**Background**

We build survey drones to order, about 60 a year, usually one per customer. Buyers are surveyors, quarries and forest owners who have no runway. They need a battery-powered fixed-wing drone that takes off and lands vertically, maps with their own camera and carries a second, steerable camera for observation.

Our workshop machines, cuts, bends, prints, forms, glues, welds and paints. Outside suppliers cast, mould, laminate, forge, and make springs and circuit boards.

**Goals**

- Carry a 1.5 kg mapping camera looking straight down. It has four M4 holes on 124 x 48 mm and a lens barrel up to 54 mm across.
- With that camera, cruise for 1.2 h at 20 m/s on at most 480 W, plus two minutes of hover.
- Steerable camera: 150° to each side, and from the horizon to straight down.
- Total lift thrust of 1.8 times the take-off weight at nominal voltage.
- Wings fitted and removed without tools; a spare wing must fit any aircraft.
- A stop that cuts every drive without the autopilot's help.

**Constraints**

- 11 kg ready to fly, without the mapping camera.
- Battery of 44.4 V nominal, to suit customers' chargers.
- Stands within a 3.2 m square pad. Packed for an estate car, no box has a side over 1.4 m.
- At least 40 mm between the ground and any camera or propeller when standing on mown grass.
- Withstands 3 g in flight, and three times its weight on its feet at landing.
- Dry weather, −10 to 40 °C, full sun.
- Parts and labour of €9,000 per aircraft, of which €3,000 is for the airframe without motors, battery and electronics.

**Design reasoning**

Positions are y aft of the nose, x out from the centre line and z up from the plane where the skins part.

## Going far from a small pad

**1. Loads.** The parts add up to an estimated 11.6 kg, so I size for 13.1 kg with the mapping camera, or 129 N. At 3 g one wing panel, 34% of the area, lifts 3 x 129 x 0.34 = 132 N at 489 mm from its root. That is 64 N·m, ignoring relief from the wing's own weight.

**2. Separate lift and cruise.** A pure multirotor would hover at about 2.1 kW. For 1.2 h that is 2.5 kWh, or 11 kg of battery. A wing needs far less: at a glide ratio near 11, drag is 11.8 N, and 11.8 x 20 / 0.6 + 25 = 420 W. Tilting the lift rotors would save the cruise motor, propeller and controller, 388 g. It would need tilt drives that hold 65 N of thrust each and leads that flex. I keep four fixed lift rotors and one pusher.

**3. No tail.** A tail must stand behind the rear rotor discs, which end at y = 1,312. With 150 mm of chord, the wing and boom would pack 1.43 m long, over the limit. A swept flying wing with winglets and two elevons packs in 1.18 m. The cost is a reflexed section and elevons trimmed up in cruise.

**4. Span and booms.** A span of 2.75 m leaves room on the pad. The propellers are 432 mm across. With the booms at x = 470, the lift discs pass the pusher's disc by 470 − 216 − 216 = 38 mm.

## An airframe for €3,000

**5. Skins.** Carbon laminate would be lighter, but seven hand-laid skins at two to three hours each would, at €60 an hour, take about a third of the airframe money. Formed ASA costs minutes per skin. The wing skins are 0.6 mm and the body shells 0.75 mm, because every 0.1 mm on all of them adds about 0.25 kg. Two stringers divide the upper wing skin between the spars into panels a third as wide, which raises their buckling stress about ninefold. Spruce battens support the skin near the root.

**6. Skeleton.** Most ribs, the frames and the floors are laser-cut birch plywood. The main spar is 6 mm spruce with a 6 mm plywood doubler where joiner and boom load it. At the joiner rib, 110 N of lift acts 480 mm out along the swept spar. That is 53 N·m on 12 x 31.3 mm: 53,000 / 1,960 = 27 MPa, against about 35 in compression. At the inner rib, beyond the doubler, 34 N·m on 6 x 34.9 mm gives 28.

## Wings that slide on

**7. Joint.** A 25 x 0.8 mm tube of 7075-T6 runs through the body and 140 mm into each wing: 64,000 / 357 = 180 MPa, against about 500. Two 8 mm pins in 8.1 mm bushes carry torsion. A sprung plate rises 1.4 mm into the groove of a lock pin, and a button on top frees it. Power and signals mate blind in the same movement. Bolted wings would need tools.

## Hover

**8. Rotors.** The front rotors carry 55% of the weight, 36 N each, at 0.85 N·m. The motors are rated 0.95 N·m and peak at 1.55 N·m, which gives 65 N. Each shaft runs in two ball bearings.

**9. Booms.** Each is a 25 x 0.7 mm tube of 6061-T6. At the saddle's edge, 65 N x 390 mm / 316 mm³ = 80 MPa, against about 240. Two M4 bolts hold it to a printed rib in the wing.

## Cruise and control

**10. Pusher.** About 330 W at 4,700 rpm is 0.67 N·m, against 0.8 rated. Its static thrust is 40 N.

**11. Battery.** (420 W x 1.2 h + 70 Wh of hover) / 0.9 = 640 Wh. I take 16 Ah, 710 Wh. It sits behind the equipment tray, lifts straight out and sets the balance.

**12. Elevons.** Full air pressure on one elevon gives 245 Pa x 0.030 m² x 26 mm = 0.19 N·m. The servo's 1.0 N·m, through a 20 mm arm and a 24 mm horn, gives 1.2 N·m.

## Two cameras

**13. Mapping camera.** It bolts to the plywood floor behind the battery, over a clear port in the belly.

**14. Steerable camera.** It hangs under the nose in a 112 mm ball with two direct drives. A 0.25 kg ball that is 10 mm out of balance needs 0.025 N·m; the tilt motor is rated 0.06. In a 30° bank, 0.4 kg at 10 mm needs 0.02 N·m of the pan motor's 0.1. A ball bearing supports the ball opposite the tilt motor. The leads only twist, and stops keep them from winding up.

## Power and the stop

**15. Leads.** Current runs from the battery through a 200 A switch and a power board to each wing and the pusher. Boom leads run inside the tubes. A latching button on the left wing works the switch directly, through the wing's plug. It stands 413 mm outside the nearest lift disc; on the main hatch a hand would have to reach in between the front rotors. The wing is 32 mm deep inside there, too little for a common button of 37 mm, so I take a flat one of 20 mm, on a printed plate that stiffens the skin. Servo, lamp, compass and lift controllers fill ten signal contacts of the plug, so it has twelve. With the left wing off, the switch stays off. A wing whose button is latched on would switch the aircraft on as it mates, so the button must be off before the wing goes on.

**16. Legs.** Three 20 x 5 mm springs of 7075-T6. The main pair carries 76% of the weight. At three times weight, 148 N x 73 mm / 60 mm³ = 180 MPa at the first screw hole, against about 500.

## Making, at 60 a year

- Formed and routed ASA: skins and shells, open to one side so that they leave the tool.
- Laser-cut plywood and spruce: flat pieces with half laps, 0.1 mm play on each side.
- Sintered PA12: winglets, elevons, hard points and camera housings, with no moulds to pay for. Hollow ones have holes for the powder.
- Turned aluminium: torsion pins, bushes and saddles. Milled: one motor mount, used four times.
- Sawn tube: joiner and booms. Laser-cut and bent aluminium: legs and tray. The legs' 25 mm bends are too tight for 7075-T6, so they must be bent before hardening.
- Bought: motors, controllers, propellers, servos, cameras, battery, radios, connectors and fasteners.

## Assembly and service

1. Glue strips, frames and front floor into the lower shell.
2. Build ribs, battery floor, locks and joiner as one skeleton, lower it in and close with the upper shell.
3. Add legs, pusher, gimbal, tray, radio, battery and hatches.
4. Build each wing on its lower skin, run the cables and close it with the upper skin, which on the left carries the stop button. Before closing it, bond the joint fittings against a jig of the other half, so that wings interchange.
5. Fit elevons, servos and winglets, then bolt on the finished booms.
6. Push each wing home until it locks.

For service, the tray comes out once the battery and four screws are out and the tray's leads are unplugged. The elevon's hinge wire draws out once the winglet is off. The stop button's nut is shut inside the left wing, so a worn button means cutting the skin open or changing the wing.

## Check against the brief

One change named below is not yet in the model: it still has the formed ASA skins.

- Mapping camera, 1.5 kg: mounting met. The floor has its four M4 points on 124 x 48 mm and a 60 mm lens hole for the 54 mm barrel. The camera's body has about 78 mm fore and aft, between the battery's straps and the frame behind. The view of a wide lens is to be tested, as the port ends 28 mm behind the lens's axis.
- Endurance and power: to be tested. The estimate is 420 W and over 1.2 h at 20 m/s. At 22 m/s with the camera it falls to about 1.14 h.
- Steerable camera: range met, with 170° each way against 150°, from 20° up to 100° down. Near 127° to either side a main leg crosses the level view; the buyer is still to be asked whether it may.
- Lift thrust: met. 260 / 129 = 2.0 at 44.4 V, against 1.8.
- Wings without tools: met, but with the battery out the first wing must be held until the second is on. Changing the battery needs a hex key for four hatch screws.
- Interchangeable wings: to be tested.
- Stop: met. A hand reaches the button over the left wing's leading edge, outside the lift discs. A contact that shook open in flight would stop every drive too, so the wing's plug is to be tested under vibration.
- 11 kg: missed, at an estimated 11.6 kg. This is the price of not using laminates. Laminated skins, of glass fibre over every aerial because carbon would screen it, must take off the 0.6 kg before release, unless the buyer accepts 11.6 kg. Whether they can has to be worked out, and they would take about a third of the airframe money.
- 44.4 V: met, by 12 cells of 3.7 V.
- Pad and packing: met. Span 2.75 m on 3.2 m; the longest box side is the body's, 1.24 m of 1.4 m.
- Ground clearance: met on firm ground, against 40 mm. Pusher 50 mm, ball 52 mm, less about 1 mm as the legs give. How far the small feet sink into turf is to be tested; beyond 9 mm they need wider caps.
- 3 g: joiner and spar meet it by calculation. The skins are to be tested; a wing panel may wrinkle if one rotor of a boom runs at full thrust while the other idles, and would then need closer battens.
- Landing: the legs meet it by calculation. The printed blocks and the shell above them are to be tested.
- Heat and sun: open, and to be tested. Warmed by 30 °C, ASA grows about 0.25% more than the wood beneath it, and a flat 0.6 mm panel 60 mm wide buckles at about 0.04%. Wrinkles are to be expected, so the laminated skins must be worked out for heat too.
- Cold and dry: to be tested. At −10 °C the battery must still give 640 of its 710 Wh, or go in warm. Dry weather needs no seals.
- Cost: not costed. Formed skins, laser-cut wood and mould-free prints serve it. Parts and hours, with laminated skins, must be priced against €9,000 and €3,000 before release.
- Known weak spot: at low speed with the mapping camera, trim uses an estimated 12 to 16° of the elevons' 21°. Whether the 5° left can still steer it has to be worked out; if not, the elevons must grow.

design.py (build123d, millimetres) builds the pieces and their assembly, and ends with product, the parts list, where each made piece names the folder of its shop programs. Its other words: bodies: what moves as one, the first standing still; joins: how the copies of a body hold; joints: a tree, each at 0 in the pose drawn; holds_by: the pair that keeps a setting, or hand, or load; stops: copies that meet at the end of a range; loops: pins that close a linkage; springs: their two ends; cables: drawn only; order: each copy with the way it comes from, and how far; show: about six seconds of the product at work; yearly: how many are made in a year; spec: the ratings, loads, sizes and flows of such a product; drives: what moves each axis; tools: tool points with their payload; balances: it walks, flies, swims or balances. Part 1 of 5:

FILE: design.py
"""Tailless VTOL survey aircraft: four lift rotors on two booms, a pusher, two elevons, a pan and tilt camera.

x runs along the left wing, y aft from the nose, z up from the parting plane of the skins, which stands STAND above the floor.
"""

import functools
import math
from bisect import bisect

from build123d import *


STAND = 266
SIDES = (1, -1)  # left, right
UP, DOWN = 1, -1
BOND = 0.15  # glue line under the skins
RIM = 0.08  # half the glue line between an upper and a lower skin

# Wing: one flat parting plane and no washout, so the elevons are trimmed 5 to 7 degrees up in cruise
ROOT, TIP = 270, 1361
ROOT_GAP = 0.2
ROOT_LEAD, ROOT_TRAIL = 279, 748
LEAD_SWEEP, TRAIL_SWEEP = 29, 19.3
THICKNESS, REFLEX, REFLEX_AT = 0.10, 0.115, 0.84  # reflexed section of 10 %
WING_WALL, BODY_WALL, HATCH_WALL, FRAME_WALL = 0.6, 0.75, 0.8, 1.85
PRINT_WALL, COVER_WALL = 0.8, 0.9  # of rear hatch and tail cone, and of the servo covers
SEAM_LAP, SEAM_WALL, WING_SEAM_DEPTH = 12, 0.8, 9  # a strip lines each blunt seam and laps both skins
NOSE_SEAM_X, TAIL_SEAM_X, WING_SEAM_X = (0.1, 263), (44, 128), (280, 1356)

# Body: leading and trailing outline as (x, y), crown and belly as (y, height)
BODY_LEAD = [(0, 1), (35, 9), (70, 42), (100, 83), (130, 130), (160, 176), (190, 216), (230, 254), (ROOT, ROOT_LEAD)]
BODY_TRAIL = [(0, 1200), (28, 1140), (45, 1067), (62, 976), (80, 881), (100, 810), (130, 760), (170, 737), (220, 734), (ROOT, ROOT_TRAIL)]
CROWN = [(0, 80), (150, 100), (300, 104), (450, 94), (600, 75), (750, 55), (900, 43), (1050, 39), (1200, 39)]
BELLY = [(0, 58), (150, 69), (300, 72), (450, 71), (600, 68), (750, 55), (900, 44), (1050, 39), (1200, 39)]
SHOULDER = {UP: 2.5, DOWN: 2.9}  # how full the body stays before it sinks into the wing
NOSE_ROUND, TAIL_ROUND = {UP: 105, DOWN: 125}, 130
TAIL_END = 1140
STATIONS = [0, 5, 10, 15, 20, 25, 31, 37, 43, 50, 57, 64, 71, 78, 85, 92, 100, 109, 119, 130, 142, 155, 170, 186, 202, 219, 236, 253, ROOT]

# Hatches and openings: half outlines as (x, y), from the centre line round to the side
# The body is vented through hatches and camera well, and has no seals
HATCH_NOSE = [(0, 163), (38, 171), (76, 201), (104, 254), (117, 335), (121, 440)]
HATCH_HALF, HATCH_END, HATCH_CORNER = 124, 657, 26
HATCH_GAP, FRAME_LAP = 0.5, 11
BAY_NOSE = [(0, 180), (34, 187), (66, 214), (89, 264), (103, 338), (107, 440)]
BAY_HALF, BRIDGE, BAY_END = 108, (478, 524), 634
HATCH_SCREWS = [(s * x, y) for x, y in ((98, 264), (116, 612)) for s in SIDES]
STOP_AT, STOP_D, STOP_HEAD, STOP_CAP, STOP_TRAVEL, STOP_DEPTH, STOP_TABS = (1000, 757), 19, (22, 2), 14.5, 2.5, 20, 4.75  # M19 x 1 panel button on the left wing, ahead of the main spar and outside the lift discs
REAR_HATCH = (812, 952, 55, 45)  # from, to, half width in front and behind
REAR_SCREWS = [(s * x, y) for x, y in ((45, 821), (37, 943)) for s in SIDES]
LEDGE_DEPTH = 8
REAR_VENT = (832, 16)  # y, diameter
STUD_X, STUD_Y, STUD_BALL, STUD_H = 258, 550, 8, 12  # ball studs for the mooring lines
GIMBAL_Y, GIMBAL_WELL = 230, 106
PORT = (440, 132, 92)  # camera port in the belly: y, width, length
PAYLOAD_Y, PAYLOAD_LENS, PAYLOAD_PITCH, PAYLOAD_TENONS = 456, 60, (124, 48), (-70, 70)  # seat for a survey camera over the port

PLY, ROOT_PLY, SPAR_PLY = 3, 4, 6
PLAY, TENON = 0.1, 20  # each side of a slot in plywood; width of a tenon
JOINER_Y, JOINER_Z, JOINER_D, JOINER_WALL, JOINER_HALF = 516, 5, 25, 0.8, 410
SOCKET_D, SOCKET_WALL = 27, 0.9
SPAR_ROOT, SPAR_TIP = 418, 982
SPAR_TENON_L, ROOT_TENON, TIP_TENON, REAR_TENON, REAR_LAP_Z = 4.3, 28, 10, 4, 2  # heights of the spars' tenons; floor of the rear spar's notches
STRINGER, STRINGER_LAP, STRINGER_X, STRINGER_SHARES = (2, 9), 5, 474, (1 / 3, 2 / 3)  # they part the upper skin between the spars into three panels
BATTEN, ROOT_BATTEN_L, BAY_BATTEN_L, BATTEN_GAP = (3, 5), 142, 210, 2
ROOT_BATTENS, BAY_BATTENS = (0.18, *(0.39 + 0.095 * k for k in range(6))), (0.48, 0.65)  # shares of the chord
SPAR_NOTCH, RIB_NOTCH = 0.3, 0.15  # share of the spar's height that a rib takes, where the spar is doubled and elsewhere
DOUBLER_X, DOUBLER_FORK = (350, 560), (42, 15)
SPAR_CABLE_X = 443
SPAR_WINDOW = (30, 8)  # length and land; the posts between them are as long, so the grain does not shear
JOINER_RIB_X, CROSS_RIBS = 414, (590, 876, 1130)
RIB_HOLE_AHEAD = 58  # of the spar, for the cables
SIDE_RIB_X = 146
NOSE_FRAME_Y, FLOOR_BEAM_Y, BATTERY_BEAM_Y, MID_FRAME_Y, AFT_FRAME_Y = 146, 340, 385, 497, 694
CABIN_FRAME_Y, TAIL_FRAME_Y = 788, 972
NOSE_WINDOW, NOSE_WINDOW_Z = (100, 59), 21  # half width and half height of the opening in the nose frame
BEAM_POST = (10, -8)  # width and top of a beam's ends, where it is bonded to the side ribs
FRAME_WAY = (116, -20)  # x and z of the sockets in the mid frame; the cable holes of the aft frame lie at the same x
FRONT_FLOOR_Z, REAR_FLOOR_Z, FLOOR_HALF, FLOOR_TENONS = -48, -42, 80, (-35, 35)  # upper faces
ROOT_PINS = [(330, 4), (634, 1)]  # y, z
PIN_D, PIN_REACH, PIN_FLANGE = 8, 18, (18, 2)
BUSH_BORE, BUSH_D, BUSH_FLANGE = 8.1, 11, (15, 1.5)
PLUG_Y, PLUG_Z, PLUG_W, PLUG_H = 372, 5, 36, 12
LOCK_X, LOCK_Y, LOCK_Z, LOCK_TRAVEL, BUTTON_D = 255, 486, 5, 2.2, 12
LOCK_PLATE, LOCK_EYE, LOCK_GROOVE, LOCK_NOSE = (14, 2), 9.6, (5, 3.2), 12  # catches 1.4 deep and lets go with 0.8 to spare
LOCK_STOP_Z, LOCK_STOP = 17, (3, 16)
LOCK_SPRING = (6, 0.6, 9, 13)  # outside, wire, fitted and free length
LOCK_FOOT_Z, LOCK_TOP_Z = -4, 22
NUT_D, NUT_L, NUT_SPIGOT, NUT_FLANGE = 7, 8, 0.8, (11, 1.5)  # bonded M4 anchor nut

# Elevons
ELEVON = (696, 1274)  # x of the ends on the hinge line
ELEVON_GAP, ELEVON_WALL, ELEVON_EDGE, ELEVON_THROW = 2.5, 0.8, 1.6, 21
COVE, COVE_LIP = 11, 4.5  # the rear spar and the skins end so far ahead of the hinge line
HINGE_INSET, HINGE_W, HINGE_WIRE, HINGE_BORE, HINGE_BLOCK, HINGE_FUNNEL = 16, 4, (2, 715), 2.03, 40, 11  # one wire in reamed bores, drawn out at the tip
HINGE_PLAY, HINGE_FLOAT = 0.3, 1.5  # each side of a bracket: the middle one locates the elevon, which grows freely past the other two
ELEVON_CAP_AT, ELEVON_CAP = (537, 27), (10, 6)  # on the right elevon: along the hinge line and behind it; head and hole
HORN_X, HORN_ARM, HORN_T, HORN_SEAT, HORN_SCREWS = 765, 24, 3, -7, [(-6, 20), (6, 20)]
SERVO_AHEAD, SERVO_Z, SERVO_ARM, SERVO_THROW = 115, -2, 20, 25
SERVO, SERVO_EARS = (35, 15, 31), (-13.5, 28.5)  # case; ear holes behind the output
SERVO_WELL = (-15, -108, 54, 60)  # centre and size, along and across the hinge line from the horn
LINK_W, LINK_SHANK, PUSHROD_L = 6, 17, 95
ANTENNA, ANTENNA_PITCH, ANTENNA_PLATE, ANTENNA_AHEAD = (656, 612), 64, (92, 2), 28

# Winglet: rows of (z, leading y, trailing y, thickness)
WINGLET = [(-13, 885, 1129, 12), (20, 881, 1132, 13), (316, 1080, 1205, 8), (324, 1100, 1207, 6), (329, 1136, 1206, 3)]
WINGLET_X, WINGLET_WALL = 1368, 1
WINGLET_SCREWS, WINGLET_PEGS = [(925, 2), (1035, 2)], [(950, 3), (1010, 2)]  # y, z
LIGHT = (989, 23, 54, 5, 3)  # y, z, length, height, depth
LIGHT_PLUG_AT = (965, 3)  # y, z

BOOM_X, BOOM_Z, BOOM_D, BOOM_WALL, BOOM_PLAY = 470, -40, 25, 0.7, 0.3  # the play takes the tube's tolerance, its paint and the glue
ROTOR_Y = (60, 1096)
BOOM_BOLTS = [(480, 17, 80), (718, 2, 65)]  # y, z of the head's seat, length
BOOM_FEED_Y, BOOM_FEED_D, PAD_D, BOOM_WASHER = 600, 16, 18, 0.8
FEED_SLEEVE = (28, 50)  # bonded round the boom where its plug's hole weakens it
BOOM_RIB_T, BOOM_RIB_LAP = 4, (14, 66)  # the web; width and length where it crosses the spar
SADDLE_L, SADDLE_D, SADDLE_BAND, SADDLE_FLAT = 60, 27, (34, 18), 15.5
CANT = 2  # the rotors lean outward
MOUNT_D, MOUNT_TOP, MOUNT_WALL, MOUNT_DECK, NECK = 60, 6, 1.5, 3, 31
SLEEVE_D, SLEEVE, BOOM_STOP, BOOM_PIN, LEAD_BORE = 28, (34, 74), 38, 56, 12  # measured from the motor's axis
LEAD_Z = -4
MOTOR_D, MOTOR_H, MOTOR_PCD, MOTOR_LEAD_Y = 57, 34, 25, 20
MOTOR_HOLES = [Vector(MOTOR_PCD / 2, 0).rotate(Axis.Z, 45 + 90 * k) for k in range(4)]
ESC_HOLES, ESC_LID = [(-25, 0), (25, 0)], 1.5
PROP_R, PROP_HUB, PROP_HOLES, PROP_PILOT, PROP_WASHER = 216, (24, 8), [(-6, 0), (6, 0)], 4, 1.5
LIFT_PITCH, PUSH_PITCH, CAMBER = 150, 300, 0.03
BLADE = [(9, 18, 6), (22, 19, 5), (37, 35, 4.5), (52, 52, 4), (90, 45, 3.5), (150, 33, 2.6), (PROP_R, 20, 1.6)]  # radius, chord, thickness
ROTORS = [(1, 0, 37), (1, 1, -37), (-1, 0, -33), (-1, 1, 55)]  # side, end of the boom, angle of the blades
PUSHER_Y, PUSHER_MOTOR, PUSHER_LEAD_R = 1160, (42, 60), 19.5
FIREWALL_T, FIREWALL_HUB, FIREWALL_ARM = 3, 34, 10
FIREWALL_Y = PUSHER_Y - PUSHER_MOTOR[1] - FIREWALL_T  # the shells end here, and a cone that comes off covers the motor
FIREWALL_SCREWS = [Vector(s * 25, e * 11) for s in SIDES for e in SIDES]
TAIL_RING, TAIL_RING_WALL, CONE_SCREWS = (FIREWALL_Y - 18, FIREWALL_Y + 11), 1.4, [(s * 12, FIREWALL_Y + 6) for s in SIDES]
SCOOP_Y, SCOOP_Z, SCOOP_D, SCOOP_SPAN, SCOOP_MOUTH = 988, 14, 14, (974, 1060), (13, 11)
SCOOP_TAIL_Y = 1050  # a scoop ends in a low step where it would run out to a feather edge
PUSHER_ESC, PUSHER_ESC_Y, PUSHER_ESC_Z, PUSHER_ESC_EARS = (36, 70, 14), 880, -24, (-42, 42)

LEG_W, LEG_T, LEG_R, LEG_KNEE, LEG_SPLAY = 20, 5, 25, -158, 20
LEG_X, LEG_Y, LEG_SEAT = 224, 400, -36
TAIL_LEG_Y, TAIL_LEG_SEAT = 890, -54
TAIL_BLOCK_HALF = 84  # its cross ribs run out into the steep sides of the shell
LEG_FLANGE, LEG_SCREWS, LEG_PAD, LEG_PAD_H, LEG_HOLE = 73, (35, 65), 46, 18, 5.5
LEG_WEB, LEG_BLOCK_WALL = 3.5, 2
FOOT_WALL, FOOT_L = 1.5, 14  # rubber cap on the end of each leg

# Equipment
PITOT_Y, PITOT_Z, PITOT_REACH, PITOT_D, PITOT_SHANK = 7, -20, 69, 5, 26
PITOT_FOOT, NIPPLE, NIPPLE_PITCH = (9, 8), (2.5, 7), 4.4
# The battery brings the centre of gravity to y = 535, or 526 with the payload: 7 to 9 % of the mean chord ahead of the neutral point at y = 571.
# It lies behind the tray instead of on it, so that it lifts straight out
BATTERY, BATTERY_Y, BATTERY_Z, BATTERY_STOP = (196, 94, 80), 369, -38, 10
STRAPS_X, STRAP = (-60, 60), (20, 1)
RADIO, RADIO_Y = (152, 49, 43), 663
LINK_AERIAL, LINK_AERIAL_Z = (76, 11, 12), 69
MAIN_SWITCH, MAIN_SWITCH_Y, MAIN_SWITCH_SCREWS = (30, 65, 14), 14, [(0, -27), (0, 27)]  # under the tray's lid
TRAY, TRAY_Y, TRAY_LIFT, TRAY_SHEET, TRAY_BEND, TRAY_LID = (183, 137, 41), 250, 10, 1, 1, 1.5
TRAY_CORNER = 12  # left open at each end of a wall
TRAY_FEET = [(s * 64, e * 26) for s in SIDES for e in (-1, 1)]
TRAY_POSTS = [(s * 84, e * 61) for s in SIDES for e in (-1, 1)]
TRAY_WINDOW, TRAY_SLOT, TRAY_PORT_Z, EDGING = (100, 22, 8), (30, 12, 5), 22, 1  # openings as length, height, radius
AERIALS_X, SUPPLY_AT, SUPPLY_EARS = (-52, 52), (48, 52), (-19, 19)
SMA_D = 6.35  # 1/4-36
AUTOPILOT, AUTOPILOT_Y, FOAM_PAD = (94, 44, 24), -41, 2
RECEIVER, RECEIVER_AT = (20, 24, 9), (-68, -47)
AIRSPEED, AIRSPEED_AT = (24, 16, 10), (24, 166)
BOARD, BOARD_Y, BOARD_LIFT = (112, 76, 1.6), 24, 6
STANDOFF_HOLE = 4.2
WIRE_PADS, WIRE_ROWS = {"battery": 36, "left": -4, "pusher": -23, "right": -42}, (16, -1.5)  # x of each pair, y of plus and minus
WIRE_HOLES = {name: 5.5 if name == "battery" else 4.4 for name in WIRE_PADS}
BOARD_PLUGS = {"left": (51.5, -14), "right": (-51.5, -14), "autopilot": (-22, -33.5), "gimbal": (22, -33.5), "tail": (0, -33.5)}
CONTACT_PITCH = 2.5  # JST XH
BOARD_HOLES = [(s * 51, e * 33) for s in SIDES for e in (-1, 1)]
BALL_R, BALL_Z, BALL_HALF, BALL_WALL, WINDOW_D, WINDOW_Y = 56, -158, 28, 1.6, 40, -51
CAMERA, CAMERA_SCREWS = (41, 56, 45), [(-22, 15), (-22, -15)]  # y, z
LID_SCREWS = [Vector(40, 0).rotate(Axis.Z, a) for a in (0, 120, 240)]
GIMBAL_SCREWS = [Vector(10, 0).rotate(Axis.Z, a) for a in (0, 120, 240)]
TILT_MOTOR, PAN_MOTOR, PAN_FLANGE = (35, 15), (46, 22), (58, 2)
PAN_SCREWS = [Vector(26, 0).rotate(Axis.Z, 45 + 90 * k) for k in range(4)]
ARM_SCREWS, DRUM_Z, DRUM_D, PAN_HUB_Z = [(s * 34, e * 6) for s in SIDES for e in SIDES], 62, 84, 85
GIMBAL_PLATE_Z, GIMBAL_PLATE_T = 89, 3  # above the ball's centre
DAMPERS, DAMPER = [(s * 43, e * 43) for s in SIDES for e in SIDES], (10, 15)
PAN, TILT = 170, (-20, 100)
PAN_PIN, PAN_STOP_AT, PAN_STOP_RIB = (3, 8), Vector(36, 0).rotate(Axis.Z, 45), 3  # they meet 5 degrees beyond the range
TILT_LUG_R, TILT_LUG_D, TILT_SPARE = 40, 5, 3  # the lug meets the ends of its slot so many degrees beyond the range
LID_R, LID_LEDGE_R, GASKET_T, GASKET_GAP = 45.9, 43.5, 1, 0.7

# Keyed connectors as width, height and length of each half; one that is as wide as high is round
LOOM_PLUG, PAYLOAD_PLUG, SUPPLY_PLUG = (PLUG_W, PLUG_H, 12), (14, 8, 10), (28, 14, 18)
BOOM_PLUG, LIGHT_PLUG, CONTROLLER_PLUG, SMALL_PLUG = (14, 14, 14), (6, 6, 6), (10, 6, 8), (8, 5, 6)
SHROUD, PLUG_FLANGE, PLUG_GRIP = 1.2, 1.5, 0.02  # wall of a socket's mouth; its flange; what a plug's nose is larger on each side

AIR = Pos(0, 0, STAND)
BASE = (Align.CENTER, Align.CENTER, Align.MIN)
TOP = (Align.CENTER, Align.CENTER, Align.MAX)
CUT = Mode.SUBTRACT


# ---------------------------------------------------------------- the lines of the aircraft
def tan(degrees):
    return math.tan(math.radians(degrees))


def faired(rows, at, first=None, last=None):
    """The value at `at` of a fair curve through rows, with the given slopes at its ends."""
    k = min(max(bisect([r[0] for r in rows], at) - 1, 0), len(rows) - 2)
    rate = lambda i: (rows[i + 1][1] - rows[i][1]) / (rows[i + 1][0] - rows[i][0])

    def slope(i):
        if i == 0:
            return rate(0) if first is None else first
        if i == len(rows) - 1:
            return rate(i - 1) if last is None else last
        before, after = rows[i][0] - rows[i - 1][0], rows[i + 1][0] - rows[i][0]
        return (rate(i - 1) * after + rate(i) * before) / (before + after)

    h = rows[k + 1][0] - rows[k][0]
    t = (at - rows[k][0]) / h
    return (1 - t) ** 2 * ((1 + 2 * t) * rows[k][1] + t * h * slope(k)) + t * t * ((3 - 2 * t) * rows[k + 1][1] + (t - 1) * h * slope(k + 1))


def lead(x):
    return ROOT_LEAD + (abs(x) - ROOT) * tan(LEAD_SWEEP) if abs(x) >= ROOT else faired(BODY_LEAD, abs(x), 0, tan(LEAD_SWEEP))


def trail(x):
    return ROOT_TRAIL + (abs(x) - ROOT) * tan(TRAIL_SWEEP) if abs(x) >= ROOT else faired(BODY_TRAIL, abs(x), 0, tan(TRAIL_SWEEP))


def naca(s):
    """Half the thickness of a NACA four-digit section of unit thickness, at the share s of its chord."""
    return 5 * (0.2969 * s**0.5 - 0.126 * s - 0.3516 * s**2 + 0.2843 * s**3 - 0.1036 * s**4)


def height(x, y, side):
    """How far the inner face of the skin lies above (UP) or below (DOWN) the parting plane."""
    front, back = y - lead(x), trail(x) - y
    if min(front, back) <= 0:
        return 0
    s = front / (front + back)
    chord = ROOT_TRAIL - ROOT_LEAD + (abs(x) - ROOT) * (tan(TRAIL_SWEEP) - tan(LEAD_SWEEP))
    wing = chord * (THICKNESS * naca(s) + side * REFLEX * s * (1 - s) * (REFLEX_AT - s) + 0.004 * s * math.sqrt(1 - s))
    if abs(x) >= ROOT:
        return wing
    share = (1 - (abs(x) / ROOT) ** SHOULDER[side]) ** 6
    pod = faired(CROWN if side == UP else BELLY, y) * math.sqrt(math.tanh(front / NOSE_ROUND[side]) * math.tanh(back / TAIL_ROUND))
    return wing + share * (pod - wing)


def inner_point(x, t, side):
    """On the skin's inner face; t runs from 0 at the leading edge to 1 at the trailing edge, in close steps at both."""
    y = trail(x) - (trail(x) - lead(x)) * math.cos(t * math.pi / 2) ** 2
    return Vector(x, y, side * (RIM + height(x, y, side)))


def inner_normal(x, t, side):
    t, e = min(max(t, 1e-4), 0.999), 5e-5
    across = inner_point(x + 0.01, t, side) - inner_point(x - 0.01, t, side)
    return across.cross((inner_point(x, t + e, side) - inner_point(x, t - e, side)).normalized()).normalized() * side


def skin_section(x, side, out, part=(0, 1), steps=40):
    """Points of the section at x of the face that lies `out` outside the skin's inner face."""
    points = []
    for t in spaced(*part, steps + 1):
        foot = x - out * inner_normal(x, t, side).X
        p = inner_point(foot, t, side) + inner_normal(foot, t, side) * out
        points.append(Vector(x, p.Y, side * RIM if t in (0, 1) else p.Z))
    return points


def skin_line(x, side, out, part=(0, 1)):
    points = skin_section(x, side, out, part)
    return Edge.make_spline(points, parameters=list(range(len(points))))


def lofted(wires, each):
    """One solid through all sections, lofted `each` steps at a time."""
    faces = [Face(wires[0]), Face(wires[-1])]
    for k in range(0, len(wires) - 1, each):
        faces += Shell.make_loft(wires[k : k + each + 1], ruled=each == 1).faces()
    return Solid(Shell(faces)).fix()


def layer(stations, first, second, part=(0, 1)):
    """A loft along x between two faces, each given as (side, out): a layer of the skin, or the room within it."""
    wires = []
    for x in stations:
        a, b = skin_line(x, *first, part), skin_line(x, *second, part)
        wires.append(Wire([a, Edge.make_line(a @ 1, b @ 1), b, Edge.make_line(b @ 0, a @ 0)]))
    return lofted(wires, 1 if stations[0] >= ROOT else 4)


def body_stations(half=ROOT):
    return [-x for x in STATIONS[:0:-1] if x <= half] + [x for x in STATIONS if x <= half]


def spaced(a, b, count):
    return [a + (b - a) * k / (count - 1) for k in range(count)]


def room(x0, x1, part=(0.1, 0.9), count=9, wall=0):
    """What a bonded fitting may fill between the two skins, or what lies within its walls."""
    return layer(spaced(x0, x1, 2 if x0 >= ROOT else count), (UP, -BOND - wall), (DOWN, -BOND - wall), part)


def on_skin(x, y, side, out=0):
    """The plane that touches the skin at x, y; its z points outward."""
    h = lambda dx, dy: height(x + dx, y + dy, side)
    normal = Vector(h(-0.5, 0) - h(0.5, 0), h(0, -0.5) - h(0, 0.5), side).normalized()
    return Plane(Vector(x, y, side * (RIM + h(0, 0))) + normal * out, x_dir=Vector(normal.Z, 0, -normal.X) * side, z_dir=normal)


def seam_line(edge, x, out, lap, steps=8):
    """Square to the leading or trailing edge at x: it lies `out` outside the skins' inner face, and runs `lap` along each."""
    foot, way = Vector(x, edge(x)), 1 if edge is lead else -1
    along = Vector(0.02, edge(x + 0.01) - edge(x - 0.01)).normalized() * way
    inward = along.rotate(Axis.Z, 90)

    def half(side):
        spots = [foot + inward * (lap * share**2) for share in spaced(0, 1, 13)]
        line = Edge.make_spline([Vector(p.X, p.Y, side * (RIM + height(p.X, p.Y, side))) for p in spots], parameters=list(range(len(spots))))
        shares = [lap * (k + 1) / steps / line.length for k in range(steps)]
        return [line @ share + along.cross(line % share) * (side * out) for share in shares]

    points = [*half(DOWN)[::-1], foot - inward * out, *half(UP)]
    return Edge.make_spline(points, parameters=list(range(len(points))))


def seam_strip(edge, stations, lap=SEAM_LAP, each=4):
    wires = []
    for x in stations:
        a, b = seam_line(edge, x, -BOND, lap), seam_line(edge, x, -BOND - SEAM_WALL, lap)
        wires.append(Wire([a, Edge.make_line(a @ 1, b @ 1), b, Edge.make_line(b @ 0, a @ 0)]))
    return lofted(wires, each)


def tail_section(y, out, count=40):
    """Across the tail at y, `out` outside the shells' inner face."""
    half = 0
    for step in (64 / 2**k for k in range(24)):
        half += step * (trail(half + step) > y)
    spots = [(half * math.cos(a), UP if a < math.pi else DOWN) for a in spaced(0, math.tau, count + 1)[:-1]]
    ring = [Vector(x, y, side * (RIM * (abs(x) < half) + height(x, y, side))) for x, side in spots]
    grown = [p + (before - after).normalized().cross(Vector(0, 1, 0)) * out for before, p, after in zip([ring[-1], *ring], ring, [*ring[1:], ring[0]])]
    return Wire(Edge.make_spline(grown, periodic=True, parameters=list(range(count + 1))))


def tail_loft(y0, y1, out):
    return Solid.make_loft([tail_section(y, out) for y in spaced(y0, y1, 4)])


def spar_y(x):
    return SPAR_ROOT + (SPAR_TIP - SPAR_ROOT) * (x - ROOT) / (TIP - ROOT)


def hinge_y(x):
    return lead(x) + REFLEX_AT * (trail(x) - lead(x))


SPAR_SWEEP = math.degrees(math.atan2(SPAR_TIP - SPAR_ROOT, TIP - ROOT))
HINGE_SWEEP = math.degrees(math.atan2(hinge_y(TIP) - hinge_y(ROOT), TIP - ROOT))


def at_hinge(x, s=1):
    """On the hinge line of the left (1) or right (-1) wing: X along the line, Y aft."""
    return Location((s * x, hinge_y(x), 0), (0, 0, s * HINGE_SWEEP))


def mirrored(part):
    with BuildPart() as right:
        add(part.mirror(Plane.YZ))
    return right.part


# ---------------------------------------------------------------- outlines of the openings, seen from above
def bay_outline(nose, half, end, corner, grow=0):
    """Round in front, straight behind."""
    with BuildSketch(mode=Mode.PRIVATE) as outline:
        with BuildLine():
            points = [(x, y) for x, y in nose[:0:-1]] + [(-x, y) for x, y in nose]
            grown = [Vector(p) + (Vector(b) - Vector(a)).normalized().rotate(Axis.Z, 90) * grow for a, p, b in zip([(half, end), *points], points, [*points[1:], (-half, end)])]
            Spline(*grown, tangents=((grown[0] - Vector(half + grow, end)).normalized(), (Vector(-half - grow, end) - grown[-1]).normalized()))
            Polyline(grown[-1], (-half - grow, end + grow), (half + grow, end + grow), grown[0])
        make_face()
        fillet(outline.vertices().group_by(Axis.Y)[-1], corner + grow)
    return outline.sketch


def hatch_outline(grow=0):
    return bay_outline(HATCH_NOSE, HATCH_HALF, HATCH_END, HATCH_CORNER, grow)


def rear_hatch_outline(grow=0):
    y0, y1, front, back = REAR_HATCH
    with BuildSketch(mode=Mode.PRIVATE) as outline:
        Polygon((-front - grow, y0 - grow), (front + grow, y0 - grow), (back + grow, y1 + grow), (-back - grow, y1 + grow), align=None)
        fillet(outline.vertices(), 9 + grow)
    return outline.sketch


def upper_shell_openings():
    with BuildSketch(mode=Mode.PRIVATE) as openings:
        add([hatch_outline(HATCH_GAP), rear_hatch_outline(HATCH_GAP)])
        with Locations([(s * LOCK_X, LOCK_Y) for s in SIDES]):
            Circle(BUTTON_D / 2 + 0.5)
    return openings.sketch


def leg_pad(grow=0):
    """From the leg's upright toward its flange."""
    with BuildSketch(mode=Mode.PRIVATE) as pad:
        with Locations((-sum(LEG_SCREWS) / 2, 0)):
            RectangleRounded(LEG_PAD + 2 * grow, LEG_W + 2 * grow, 5 + grow)
    return pad.sketch


LEG_PLACES = [Location((s * LEG_X, LEG_Y, 0), (0, 0, 90 - 90 * s)) for s in SIDES] + [Location((0, TAIL_LEG_Y, 0), (0, 0, 90))]


def lower_shell_openings():
    with BuildSketch(mode=Mode.PRIVATE) as openings:
        with Locations((0, GIMBAL_Y)):
            RectangleRounded(GIMBAL_WELL, GIMBAL_WELL, 10)
        with Locations((0, PORT[0])):
            RectangleRounded(*PORT[1:], 8)
        add([place * leg_pad(0.4) for place in LEG_PLACES])
    return openings.sketch


def frame_openings():
    with BuildSketch(mode=Mode.PRIVATE) as openings:
        add(bay_outline(BAY_NOSE, BAY_HALF, BAY_END, 5))
        with Locations((0, sum(BRIDGE) / 2)):
            Rectangle(2 * ROOT, BRIDGE[1] - BRIDGE[0], mode=CUT)
        fillet([v for v in openings.vertices() if BRIDGE[0] - 1 < v.Y < BRIDGE[1] + 1], 5)
        with Locations((0, MID_FRAME_Y + 7)):
            SlotOverall(76, 8)
    return openings.sketch


def servo_well(grow=0):
    u, v, along, across = SERVO_WELL
    with BuildSketch(mode=Mode.PRIVATE) as well:
        with Locations(at_hinge(HORN_X) * Pos(u, v)):
            RectangleRounded(along + 2 * grow, across + 2 * grow, 6 + grow)
    return well.sketch


def wing_skin_openings(side):
    (x0, x1), lip = ELEVON, COVE_LIP / math.cos(math.radians(HINGE_SWEEP))
    with BuildSketch(mode=Mode.PRIVATE) as openings:
        Polygon((x0, hinge_y(x0) - lip), (x1, hinge_y(x1) - lip), (x1, trail(x1) + 8), (x0, trail(x0) + 8), align=None)
        fillet(openings.vertices(), 2)
        with Locations([(BOOM_X, y) for y, _, _ in BOOM_BOLTS]):
            Circle(6 if side == UP else PAD_D / 2 + 0.4)
        if side == DOWN:
            with Locations((BOOM_X, BOOM_FEED_Y)):
                Circle(PAD_D / 2 + 0.4)
            add(servo_well(0.3))
    return openings.sketch


# Holes that are drilled through the skins, as (plane, diameter)
HATCH_SEATS = [on_skin(x, y, UP) for x, y in HATCH_SCREWS]
ANTENNA_SEATS = [on_skin(ANTENNA[0] + a * ANTENNA_PITCH / 2, ANTENNA[1] + b * ANTENNA_PITCH / 2, UP) for a in SIDES for b in SIDES]
SCOOP_X, SCOOP_END_X = (next(x for x in range(ROOT) if height(x, y, UP) < SCOOP_Z) for y in (SCOOP_Y, SCOOP_SPAN[1]))
SCOOP_HOLES = [(Plane((s * SCOOP_X, SCOOP_Y, SCOOP_Z), z_dir=(s, 0, 0)), SCOOP_D) for s in SIDES]
STUD_SEATS = [on_skin(s * STUD_X, STUD_Y, UP) for s in SIDES]
STOP_SEAT = on_skin(*STOP_AT, UP, WING_WALL)
UPPER_SHELL_HOLES = [*SCOOP_HOLES, *((seat, 7.1) for seat in STUD_SEATS)]
PITOT = Plane((0, PITOT_Y, PITOT_Z), z_dir=(0, -1, 0))
PITOT_HOLES = [(PITOT.offset(-8), PIN_D + 0.2)]
FRAME_HOLES = [(seat, 7.1) for seat in HATCH_SEATS]
HATCH_HOLES = [(seat, 4.5) for seat in HATCH_SEATS]
ANTENNA_HOLES = [(seat, 2.5) for seat in ANTENNA_SEATS]
DRILL_REACH = 8


# ---------------------------------------------------------------- formed skins
def body_shell(side, openings, holes):
    with BuildPart() as shell:
        add(layer(body_stations(), (side, BODY_WALL), (side, 0)))
        split(bisect_by=Plane.XZ.offset(-FIREWALL_Y), keep=Keep.TOP)
        extrude(openings, 150, both=True, mode=CUT)
        for plane, d in holes:
            with Locations(plane):
                Cylinder(d / 2, 2 * DRILL_REACH, mode=CUT)
    return shell.part


def make_upper_shell():
    return body_shell(UP, upper_shell_openings(), UPPER_SHELL_HOLES)


def make_lower_shell():
    return body_shell(DOWN, lower_shell_openings(), PITOT_HOLES)


HATCH_PART = (0.1, 0.86)


def make_main_hatch():
    with BuildPart() as hatch:
        add(layer(body_stations(142), (UP, HATCH_WALL), (UP, 0), HATCH_PART))
        extrude(hatch_outline(), 150, both=True, mode=Mode.INTERSECT)
        for plane, d in HATCH_HOLES:
            with Locations(plane):
                Cylinder(d / 2, 2 * DRILL_REACH, mode=CUT)
    return hatch.part


FRAME_OUT = -0.1  # its upper face, under the shell and the hatch
FRAME_DEPTH = FRAME_WALL - FRAME_OUT


def make_hatch_frame():
    """The ledge that the hatch lies on, with the bridge between the two bays; it stiffens the rim of the opening."""
    with BuildPart() as frame:
        add(layer(body_stations(142), (UP, FRAME_OUT), (UP, -FRAME_DEPTH), HATCH_PART))
        extrude(hatch_outline(FRAME_LAP), 150, both=True, mode=Mode.INTERSECT)
        extrude(frame_openings(), 150, both=True, mode=CUT)
        for plane, d in FRAME_HOLES:
            with Locations(plane):
                Cylinder(d / 2, 2 * DRILL_REACH, mode=CUT)
    return frame.part


@functools.cache
def wing_skin(side):
    with BuildPart() as skin:
        add(layer(spaced(ROOT + ROOT_GAP, TIP, 13), (side, WING_WALL), (side, 0)))
        extrude(wing_skin_openings(side), 50, both=True, mode=CUT)
        for plane, d in ANTENNA_HOLES if side == UP else ():
            with Locations(plane):
                Cylinder(d / 2, 2 * DRILL_REACH, mode=CUT)
    return skin.part


def make_left_upper_skin():
    """It alone has the hole for the stop button"""
    with BuildPart() as skin:
        add(wing_skin(UP))
        with Locations(STOP_SEAT):
            Cylinder(STOP_D / 2 + 2 * PLAY, 2 * DRILL_REACH, mode=CUT)
    return skin.part


def make_left_lower_skin():
    return wing_skin(DOWN)


def make_right_upper_skin():
    return mirrored(wing_skin(UP))


def make_right_lower_skin():
    return mirrored(wing_skin(DOWN))


# ---------------------------------------------------------------- strips behind the seams
WING_SEAM_END = Plane((ROOT, ROOT_LEAD, 0), z_dir=Vector(0, 1).rotate(Axis.Z, LEAD_SWEEP)).offset(WING_SEAM_DEPTH)


@functools.cache
def make_left_wing_strip():
    """Bonded into the lower skin's leading edge; it guides the upper skin home and closes the torsion box."""
    with BuildPart() as strip:
        add(seam_strip(lead, spaced(*WING_SEAM_X, 7), 2 * WING_SEAM_DEPTH, 1))
        split(bisect_by=WING_SEAM_END, keep=Keep.BOTTOM)
    return strip.part


@functools.cache
def make_left_nose_strip():
    with BuildPart() as strip:
        add(seam_strip(lead, [NOSE_SEAM_X[0], *STATIONS[1:-1], NOSE_SEAM_X[1]]))
    return strip.part


@functools.cache
def make_left_tail_strip():
    """Further out the shells meet at a sharp edge, which a bead of glue fills."""
    with BuildPart() as strip:
        add(seam_strip(trail, spaced(*TAIL_SEAM_X, 21)))
        with Locations(SCOOP_HOLES[0][0]):
            Cylinder(SCOOP_D / 2 + 0.5, 2 * DRILL_REACH, mode=CUT)
    return strip.part


def make_right_wing_strip():
    return mirrored(make_left_wing_strip())


def make_right_nose_strip():
    return mirrored(make_left_nose_strip())


def make_right_tail_strip():
    return mirrored(make_left_tail_strip())


# ---------------------------------------------------------------- keyed connectors; the halves meet on z = 0
def plug_section(size, grow=0):
    wide, high = size[0] + 2 * grow, size[1] + 2 * grow
    with BuildSketch(mode=Mode.PRIVATE) as section:
        Circle(wide / 2) if wide == high else RectangleRounded(wide, high, 0.5 if grow < 0 else 1.5)
    return section.sketch


def plug_nose(size, grow=0):
    """What enters the socket, toward -z; a groove along one side is its key."""
    with BuildPart(mode=Mode.PRIVATE) as nose:
        with BuildSketch():
            add(plug_section(size, grow - SHROUD))
            with Locations((size[0] / 2 - SHROUD, 0)):
                Circle(size[1] / 8 - grow, mode=CUT)
        extrude(amount=-size[2] / 2 - 0.2 * (grow == 0))
    return nose.part


def line_socket(size, flange=PLUG_FLANGE):
    with BuildPart() as socket:
        extrude(plug_section(size), -size[2])
        if flange:
            extrude(plug_section(size, flange), -flange)
        add(plug_nose(size), mode=CUT)
    return socket.part


def line_plug(size, grip=PLUG_GRIP):
    """One that mates blind has play instead of grip."""
    with BuildPart() as plug:
        extrude(plug_section(size), size[2])
        add(plug_nose(size, grip))
    return plug.part


# ---------------------------------------------------------------- rear hatch, port, scoops and tail
REAR_SEATS = [on_skin(x, y, UP) for x, y in REAR_SCREWS]
REAR_PART = (0.58, 0.9)


def make_rear_hatch():
    with BuildPart() as hatch:
        add(layer(spaced(-60, 60, 17), (UP, PRINT_WALL), (UP, 0), REAR_PART))
        extrude(rear_hatch_outline(), 100, mode=Mode.INTERSECT)
        with BuildSketch():
            with Locations((0, REAR_VENT[0])):
                Circle(REAR_VENT[1] / 2)
        extrude(amount=100, mode=CUT)
        with Locations(*REAR_SEATS):
            Cylinder(1.7, DRILL_REACH, mode=CUT)
    return hatch.part


def make_rear_ledge():
    """The ledge under the rear hatch, with a boss for an insert at each corner."""
    with BuildPart(mode=Mode.PRIVATE) as stiffener:
        with BuildSketch():
            add(rear_hatch_outline(0.5))
            add(rear_hatch_outline(-2.5), mode=CUT)
        extrude(amount=100)
        add(layer(spaced(-64, 64, 17), (UP, -0.8), (UP, -LEDGE_DEPTH), (0.58, 0.93)), mode=Mode.INTERSECT)
    with BuildPart() as frame:
        add(layer(spaced(-64, 64, 17), (UP, FRAME_OUT), (UP, -1.5), (0.58, 0.93)))
        with BuildSketch():
            add(rear_hatch_outline(7))
            add(rear_hatch_outline(-3), mode=CUT)
            with Locations(REAR_SCREWS):
                Circle(7.5)
        extrude(amount=100, mode=Mode.INTERSECT)
        add(stiffener.part)
        with Locations(*[seat.offset(-0.6) for seat in REAR_SEATS]):
            Cylinder(4, 7, align=TOP)
        with Locations(*REAR_SEATS):
            Cylinder(2, 20, mode=CUT)
    return frame.part


PANE_Z = -62


def make_port_frame():
    """Bonded inside the belly; gives the pane a flat seat."""
    y, width, length = PORT
    with BuildPart() as frame:
        with BuildSketch(Plane.XY.offset(PANE_Z + 3)):
            with Locations((0, y)):
                RectangleRounded(width + 10, length + 10, 13)
                RectangleRounded(width - 4, length - 4, 6, mode=CUT)
        extrude(amount=-20)
        add(room(-80, 80), mode=Mode.INTERSECT)
        with BuildSketch(Plane.XY.offset(PANE_Z)):
            with Locations((0, y)):
                RectangleRounded(width + 6, length + 6, 11)
        extrude(amount=5, mode=CUT)
    return frame.part


def make_port_pane():
    with BuildPart() as pane:
        with BuildSketch():
            RectangleRounded(PORT[1] + 4, PORT[2] + 4, 10)
        extrude(amount=1.5)
    return pane.part


@functools.cache
def make_left_scoop():
    """Leads air into the tail, which it leaves round the pusher's motor."""
    (front, back), (wide, high) = SCOOP_SPAN, SCOOP_MOUTH
    with BuildPart() as scoop:
        for wall, mode in ((0, Mode.ADD), (1, CUT)):
            for y, x, size in ((front - wall, SCOOP_X + 4, 1), (back, SCOOP_END_X - 7, 0.5)):
                with BuildSketch(Plane.XZ.offset(-y)):
                    with Locations((x, SCOOP_Z)):
                        Ellipse(wide * size - wall, high * size - wall)
            loft(mode=mode)
        add(tail_loft(front - 2, back + 2, BODY_WALL + BOND), mode=CUT)
        split(bisect_by=Plane.XZ.offset(-SCOOP_TAIL_Y), keep=Keep.TOP)
    return scoop.part


def make_right_scoop():
    return mirrored(make_left_scoop())


CONE_SEATS = [on_skin(x, y, DOWN) for x, y in CONE_SCREWS]
FIREWALL = Plane((0, FIREWALL_Y, 0), x_dir=(1, 0, 0), z_dir=(0, 1, 0))


def firewall_outline(grow=0):
    with BuildSketch(mode=Mode.PRIVATE) as cross:
        Circle(FIREWALL_HUB / 2 + grow)
        for spot in FIREWALL_SCREWS:
            SlotCenterPoint(spot / 2, spot, FIREWALL_ARM + 2 * grow)
    return cross.sketch


def make_firewall():
    """A cross that carries the pusher's motor; the air and the motor's leads pass between its arms"""
    with BuildPart() as wall:
        with BuildSketch():
            add(firewall_outline())
            Circle(5, mode=CUT)
            with Locations(*MOTOR_HOLES, *FIREWALL_SCREWS):
                Circle(1.7, mode=CUT)
        extrude(amount=FIREWALL_T)
    return wall.part


def make_tail_ring():
    """Bonded into the end of the shells: it has a pocket and an insert for each arm of the firewall, and a spigot for the cone"""
    with BuildPart(mode=Mode.PRIVATE) as hollow:
        add(tail_loft(TAIL_RING[0] - 1, TAIL_RING[1] + 1, -BOND - TAIL_RING_WALL))
        with BuildSketch(FIREWALL.offset(2)):
            for spot in FIREWALL_SCREWS:
                SlotCenterPoint(spot * 1.3, spot, FIREWALL_ARM - 1)
        extrude(amount=-11, mode=CUT)
        with Locations(*CONE_SEATS):
            Cylinder(3, 6, align=TOP, mode=CUT)
    with BuildPart() as ring:
        add(tail_loft(*TAIL_RING, -BOND))
        add(hollow.part, mode=CUT)
        extrude(FIREWALL * firewall_outline(2 * PLAY), 20, mode=CUT)
        with Locations(FIREWALL):
            with Locations(FIREWALL_SCREWS):
                Cylinder(2, 20, mode=CUT)
        with Locations(*CONE_SEATS):
            Cylinder(0.9, 14, mode=CUT)
    return ring.part


def make_tail_cone():
    with BuildPart() as cone:
        add(tail_loft(FIREWALL_Y + 2 * PLAY, TAIL_END, PLAY + PRINT_WALL))
        add(tail_loft(FIREWALL_Y - 1, TAIL_END + 1, PLAY), mode=CUT)
        with Locations(*CONE_SEATS):
            Cylinder(1.25, 6, mode=CUT)
    return cone.part


def make_mooring_stud():
    """Its collar bears on z = 0."""
    with BuildPart() as stud:
        add(turned([(0, -6), (2, -6), (2, 0), (4.5, 0), (4.5, 2), (2.2, 3), (2.2, STUD_H - STUD_BALL / 2), (0, STUD_H - STUD_BALL / 2)]))
        with Locations((0, 0, STUD_H - STUD_BALL / 2)):
            Sphere(STUD_BALL / 2)
    return stud.part

# ---------------------------------------------------------------- plywood webs
class Web:
    """An upright plate from a to b in plan. Flat, its x runs from a and its y is the aircraft's z."""

    def __init__(self, a, b, thick, bond=BOND):
        self.a, self.thick, self.bond = Vector(a), thick, bond
        self.length, self.way = (Vector(b) - self.a).length, (Vector(b) - self.a).normalized()

    def spot(self, u):
        return self.a + self.way * u

    def along(self, x=None, y=None):
        return (x - self.a.X) / self.way.X if y is None else (y - self.a.Y) / self.way.Y

    def crossing(self, other):
        return (other.a - self.a).cross(other.way).Z / self.way.cross(other.way).Z

    def lap(self, other):
        """The width of a slot that lets the other web through."""
        return lap_width(self.thick, other.thick, abs(90 - self.way.get_angle(other.way)))

    def edge(self, u, side, relief=0):
        faces = [self.spot(u) + self.way.rotate(Axis.Z, turn) * (self.thick / 2) for turn in (90, -90)]
        return side * min(RIM + height(p.X, p.Y, side) - (self.bond + relief) / abs(on_skin(p.X, p.Y, side).z_dir.Z) for p in faces)

    def middle(self, u):
        return round((self.edge(u, UP) + self.edge(u, DOWN)) / 2, 1)

    def outline(self, relief=0):
        places = [self.length * (1 - math.cos(a)) / 2 for a in spaced(0, math.pi, 31)]
        with BuildSketch(mode=Mode.PRIVATE) as outline:
            with BuildLine():
                upper = Spline(*[(u, self.edge(u, UP, relief)) for u in places])
                lower = Spline(*[(u, self.edge(u, DOWN)) for u in places])
                Line(upper @ 0, lower @ 0)
                Line(upper @ 1, lower @ 1)
            make_face()
        return outline.sketch

    def window(self, u, length=0, land=6):
        """A lightening hole that leaves a land above and below."""
        ends = (u - length / 2, u + length / 2)
        top, bottom = min(self.edge(e, UP) for e in ends) - land, max(self.edge(e, DOWN) for e in ends) + land
        with BuildSketch(mode=Mode.PRIVATE) as hole:
            with Locations((u, round((top + bottom) / 2, 1))):
                high = math.floor(top - bottom)
                RectangleRounded(length, high, min(length, high, 30) / 2 - 0.5) if length else Circle(high / 2)
        return hole.sketch

    def place(self, s=1):
        way = Vector(s * self.way.X, self.way.Y)
        return AIR * Plane((s * self.a.X, self.a.Y, 0), x_dir=way, z_dir=way.cross(Vector(0, 0, 1))).location


def chordwise(x, thick, front=8, back=30):
    return Web((x, lead(x) + front), (x, trail(x) - back), thick)


def across(y, half, thick=PLY, bond=BOND):
    return Web((-half, y), (half, y), thick, bond)


def rear_spar_y(x, behind=0):
    """On the middle of the rear spar, or so far behind it."""
    return hinge_y(x) - (COVE + PLY / 2 - behind) / math.cos(math.radians(HINGE_SWEEP))


def square_to_spar(x):
    """A rib that crosses the main spar at x, from the strip in the leading edge into the rear spar."""
    centre, way = Vector(x, spar_y(x)), Vector(0, 1).rotate(Axis.Z, SPAR_SWEEP)
    reach = lambda line: (line(x) - centre.Y) / (way.Y - (line(x + 1) - line(x)) * way.X)
    return Web(centre + way * (reach(lead) + WING_SEAM_DEPTH + 0.3), centre + way * (reach(rear_spar_y) + PLY / 2 - 0.3), PLY)


BODY_RIB = chordwise(ROOT - ROOT_PLY / 2, ROOT_PLY, 4, 14)
SIDE_RIB = chordwise(SIDE_RIB_X, PLY, 18, 14)
ROOT_RIB = chordwise(ROOT + ROOT_GAP + ROOT_PLY / 2, ROOT_PLY, 4, 14)
JOINER_RIB = chordwise(JOINER_RIB_X, ROOT_PLY, 12)
TIP_RIB = chordwise(TIP - ROOT_PLY / 2, ROOT_PLY, 4, 14)
RIBS = [square_to_spar(x) for x in CROSS_RIBS]
MAIN_SPAR = Web(*[(x, spar_y(x)) for x in (ROOT + ROOT_GAP + ROOT_PLY + 1.5, TIP - ROOT_PLY - 1.5)], SPAR_PLY)
DOUBLER_AHEAD = (SPAR_PLY + PLAY / 2) / math.cos(math.radians(SPAR_SWEEP))
DOUBLER = Web(*[(x, spar_y(x) - DOUBLER_AHEAD) for x in DOUBLER_X], SPAR_PLY)
REAR_SPAR = Web(*[(x, rear_spar_y(x)) for x in (JOINER_RIB_X - ROOT_PLY / 2 + 0.7, TIP - ROOT_PLY - 0.7)], PLY)
RIBLETS = [Web((x, rear_spar_y(x, PLY / 2) + 0.7), (x, trail(x) - 12), PLY) for x in (ELEVON[0] - PLY / 2 - 0.3, ELEVON[1] + PLY / 2 + 0.3)]
BAY_LINES = [Web(*[(x, spar_y(x) + share * (rear_spar_y(x) - spar_y(x))) for x in (STRINGER_X, TIP)], STRINGER[0]) for share in STRINGER_SHARES]
STRINGERS = [Web(line.a, line.spot(line.crossing(RIBS[-1]) + 8), line.thick) for line in BAY_LINES]
CABIN_HALF = SIDE_RIB_X - PLY / 2 - PLAY
NOSE_FRAME, FLOOR_BEAM, BATTERY_BEAM = across(NOSE_FRAME_Y, 129), across(FLOOR_BEAM_Y, CABIN_HALF), across(BATTERY_BEAM_Y, CABIN_HALF)
MID_FRAME, AFT_FRAME = across(MID_FRAME_Y, CABIN_HALF), across(AFT_FRAME_Y, CABIN_HALF)
CABIN_FRAME, TAIL_FRAME = across(CABIN_FRAME_Y, 101), across(TAIL_FRAME_Y, 57)
SLOT = PLY + 2 * PLAY


def lap_z(x):
    """Where the notch in the main spar meets the slot in the rib that crosses it."""
    u, share = MAIN_SPAR.along(x=x), RIB_NOTCH if x in CROSS_RIBS else SPAR_NOTCH
    return round(MAIN_SPAR.edge(u, UP) - share * (MAIN_SPAR.edge(u, UP) - MAIN_SPAR.edge(u, DOWN)), 1)


def lap_width(thick, other, skew):
    return other / math.cos(math.radians(skew)) + thick * tan(skew) + 2 * PLAY


def tenon_slot(rib, spar, high):
    """In a rib, for the tenon on the end of a spar."""
    u = spar.crossing(rib)
    with BuildSketch(mode=Mode.PRIVATE) as slot:
        with Locations((rib.crossing(spar), spar.middle(0 if u < 0 else spar.length))):
            Rectangle(rib.lap(spar), high + 2 * PLAY)
    return slot.sketch


def rear_lap(rib):
    """In a rib, where it drops into the rear spar's notch."""
    with BuildSketch(mode=Mode.PRIVATE) as slot:
        with Locations((rib.crossing(REAR_SPAR), REAR_LAP_Z + PLAY)):
            Rectangle(rib.lap(REAR_SPAR), 30, align=(Align.CENTER, Align.MAX))
    return slot.sketch


def wire_hole(rib):
    """The hinge wire passes askew."""
    with BuildSketch(mode=Mode.PRIVATE) as hole:
        with Locations((rib.along(y=hinge_y(rib.a.X)), 0)):
            SlotOverall(lap_width(rib.thick, HINGE_WIRE[0] + 0.4, HINGE_SWEEP), HINGE_WIRE[0] + 1)
    return hole.sketch


def root_holes(web, pin_hole, lock_hole):
    with BuildSketch(mode=Mode.PRIVATE) as holes:
        with Locations([(web.along(y=y), z) for y, z in ROOT_PINS]):
            Circle(pin_hole / 2)
        with Locations((web.along(y=LOCK_Y), LOCK_Z)):
            Circle(lock_hole / 2)
        with Locations((web.along(y=PLUG_Y), PLUG_Z)):
            RectangleRounded(PLUG_W + 2 * PLAY, PLUG_H + 2 * PLAY, 2)
    return holes.sketch


def make_body_rib():
    """Closes the body's root."""
    web = BODY_RIB
    with BuildPart() as rib:
        with BuildSketch():
            add(web.outline())
            add(root_holes(web, BUSH_D + 2 * PLAY, PIN_D + 4 * PLAY), mode=CUT)
            with Locations((web.along(y=JOINER_Y), JOINER_Z)):
                Circle(JOINER_D / 2 + PLAY, mode=CUT)
        extrude(amount=web.thick / 2, both=True)
    return rib.part


def make_side_rib():
    web = SIDE_RIB
    with BuildPart() as rib:
        with BuildSketch():
            add(web.outline())
            add([web.window(web.along(y=y), length, 8) for y, length in ((226, 70), (302, 66), (452, 68), (570, 66), (646, 66))], mode=CUT)
            with Locations((web.along(y=PLUG_Y), PLUG_Z)):
                add(plug_section(LOOM_PLUG, PLAY), mode=CUT)
            with Locations((web.along(y=JOINER_Y), JOINER_Z)):
                Circle(JOINER_D / 2 + PLAY, mode=CUT)
            with Locations([(web.along(y=y), 0) for y in (MID_FRAME_Y, AFT_FRAME_Y)]):
                Rectangle(SLOT, TENON / 2 + 2 * PLAY, mode=CUT)
        extrude(amount=web.thick / 2, both=True)
    return rib.part


def floor_slots(web, floor_z, tenons=FLOOR_TENONS):
    with BuildSketch(mode=Mode.PRIVATE) as slots:
        with Locations([(web.along(x=x), floor_z - PLY / 2) for x in tenons]):
            Rectangle(TENON + 2 * PLAY, SLOT)
    return slots.sketch


def make_nose_frame():
    web = NOSE_FRAME
    with BuildPart() as frame:
        with BuildSketch():
            add(web.outline())
            add(floor_slots(web, FRONT_FLOOR_Z), mode=CUT)
            with Locations((web.length / 2, NOSE_WINDOW_Z)):
                Ellipse(*NOSE_WINDOW, mode=CUT)
        extrude(amount=web.thick / 2, both=True)
    return frame.part


def cradle(web):
    """A beam from side rib to side rib: it carries the battery's floor, and its ends stop the battery"""
    above = (Align.CENTER, Align.MIN)
    with BuildSketch(mode=Mode.PRIVATE) as beam:
        add(web.outline())
        with Locations((web.length / 2, BATTERY_Z + BATTERY_STOP)):
            Rectangle(web.length - 2 * BEAM_POST[0], 200, align=above, mode=CUT)
        with Locations((web.length / 2, BEAM_POST[1])):
            Rectangle(2 * web.length, 200, align=above, mode=CUT)
        with Locations((web.length / 2, BATTERY_Z - PLY - PLAY / 2)):
            Rectangle(BATTERY[0] + 2, 200, align=above, mode=CUT)
        with Locations([(web.along(x=x), BATTERY_Z - PLY - 2 * STRAP[1]) for x in STRAPS_X]):
            Rectangle(STRAP[0] + 2, 10, align=above, mode=CUT)
    return beam.sketch


def make_floor_beam():
    with BuildPart() as beam:
        with BuildSketch():
            add(cradle(FLOOR_BEAM))
            add(floor_slots(FLOOR_BEAM, FRONT_FLOOR_Z), mode=CUT)
        extrude(amount=PLY / 2, both=True)
    return beam.part


def make_battery_beam():
    with BuildPart() as beam:
        extrude(cradle(BATTERY_BEAM), PLY / 2, both=True)
    return beam.part


PAYLOAD_NUTS = [(s * PAYLOAD_PITCH[0] / 2, PAYLOAD_Y + e * PAYLOAD_PITCH[1] / 2) for s in SIDES for e in SIDES]


def make_battery_floor():
    """Behind the battery it runs on over the port, as the payload's seat"""
    back, end = BATTERY_Y + BATTERY[1] / 2, MID_FRAME_Y - PLY / 2 - PLAY
    with BuildPart() as floor:
        with BuildSketch():
            with Locations((0, (back + end) / 2)):
                Rectangle(2 * FLOOR_HALF + 8, end - back)
            with Locations([(x, end) for x in PAYLOAD_TENONS]):
                Rectangle(TENON, 2 * (PLY + PLAY))
            with Locations((0, BATTERY_Y)):
                Rectangle(*BATTERY[:2])
                RectangleRounded(80, 66, 12, mode=CUT)
            with Locations([(x, back + 1.5) for x in STRAPS_X]):
                Rectangle(STRAP[0] + 2, 3, mode=CUT)
            with Locations((0, PAYLOAD_Y)):
                Circle(PAYLOAD_LENS / 2, mode=CUT)
            with Locations(PAYLOAD_NUTS):
                Circle(NUT_D / 2 + PLAY, mode=CUT)
        extrude(amount=-PLY)
    return floor.part


def cabin_frame(web, relief, window):
    with BuildSketch(mode=Mode.PRIVATE) as frame:
        add(web.outline(relief))
        with Locations((0, 0), (web.length, 0)):
            Rectangle(2 * SLOT - 2 * PLAY, TENON / 2)
        add(floor_slots(web, REAR_FLOOR_Z), mode=CUT)
        with Locations([(web.along(x=s * 47), window[0]) for s in SIDES]):
            RectangleRounded(78, window[1], 16, mode=CUT)
    return frame.sketch


def make_mid_frame():
    """Stands under the bridge of the hatch frame, and holds the sockets for the tail and for the payload."""
    web = MID_FRAME
    with BuildPart() as frame:
        with BuildSketch():
            add(cabin_frame(web, FRAME_DEPTH, (14, 88)))
            add(floor_slots(web, BATTERY_Z, PAYLOAD_TENONS), mode=CUT)
            for s, size in ((-1, LOOM_PLUG), (1, PAYLOAD_PLUG)):
                with Locations((web.along(x=s * FRAME_WAY[0]), FRAME_WAY[1])):
                    add(plug_section(size, PLAY), mode=CUT)
            with Locations([(web.along(x=s * 112), 16) for s in SIDES]):
                Circle(16, mode=CUT)
        extrude(amount=web.thick / 2, both=True)
    return frame.part


def make_aft_frame():
    web = AFT_FRAME
    with BuildPart() as frame:
        with BuildSketch():
            add(cabin_frame(web, 0, (2, 60)))
            with Locations([(web.along(x=s * FRAME_WAY[0]), 0) for s in SIDES]):
                Circle(13, mode=CUT)
        extrude(amount=web.thick / 2, both=True)
    return frame.part


def ring_frame(web, half_width, half_height):
    with BuildPart() as frame:
        with BuildSketch():
            add(web.outline())
            with Locations((web.length / 2, 0)):
                Ellipse(half_width, half_height, mode=CUT)
        extrude(amount=web.thick / 2, both=True)
    return frame.part


def make_cabin_frame():
    return ring_frame(CABIN_FRAME, 76, 37)


def make_tail_frame():
    return ring_frame(TAIL_FRAME, 44, 29)


def make_front_floor():
    front, back = NOSE_FRAME_Y + PLY / 2 + PLAY, FLOOR_BEAM_Y - PLY / 2 - PLAY
    with BuildPart() as floor:
        with BuildSketch():
            half = [(52, front), (FLOOR_HALF, front + 70), (FLOOR_HALF, back)]
            Polygon(*half, *[(-x, y) for x, y in half[::-1]], align=None)
            with Locations([(x, y) for x in FLOOR_TENONS for y in (front, back)]):
                Rectangle(TENON, 2 * (PLY + PLAY))
            with Locations((0, GIMBAL_Y)):
                Circle(PAN_MOTOR[0] / 2 + 4, mode=CUT)
                with Locations(DAMPERS):
                    Circle(1.7, mode=CUT)
            with Locations([(x, TRAY_Y + y) for x, y in TRAY_FEET]):
                Circle(1.7, mode=CUT)
            with Locations((0, back - 32)):
                RectangleRounded(124, 36, 14, mode=CUT)
            with Locations((-14, front + 22)):
                RectangleRounded(40, 22, 10, mode=CUT)
        extrude(amount=-PLY)
    return floor.part


def make_rear_floor():
    front, back = MID_FRAME_Y + PLY / 2 + PLAY, AFT_FRAME_Y - PLY / 2 - PLAY
    with BuildPart() as floor:
        with BuildSketch():
            with Locations((0, (front + back) / 2)):
                Rectangle(2 * FLOOR_HALF, back - front)
            with Locations([(x, y) for x in FLOOR_TENONS for y in (front, back)]):
                Rectangle(TENON, 2 * (PLY + PLAY))
            with Locations([(0, RADIO_Y + e * (RADIO[1] + 3) / 2) for e in SIDES]):
                Rectangle(STRAP[0] + 2, 3, mode=CUT)
            with Locations([(s * 38, (front + RADIO_Y - RADIO[1] / 2) / 2) for s in SIDES]):
                RectangleRounded(60, 112, 12, mode=CUT)
            with Locations([(s * 42, RADIO_Y) for s in SIDES]):
                RectangleRounded(48, 30, 12, mode=CUT)
        extrude(amount=-PLY)
    return floor.part


def make_root_rib():
    web = ROOT_RIB
    with BuildPart() as rib:
        with BuildSketch():
            add(web.outline())
            add([root_holes(web, PIN_D + PLAY, PIN_D + PLAY), tenon_slot(web, MAIN_SPAR, ROOT_TENON)], mode=CUT)
            add([web.window(web.along(y=y), length, 8) for y, length in ((455, 30), (578, 60))], mode=CUT)
            with Locations((web.along(y=JOINER_Y), JOINER_Z)):
                Circle(SOCKET_D / 2 + PLAY, mode=CUT)
        extrude(amount=web.thick / 2, both=True)
    return rib.part
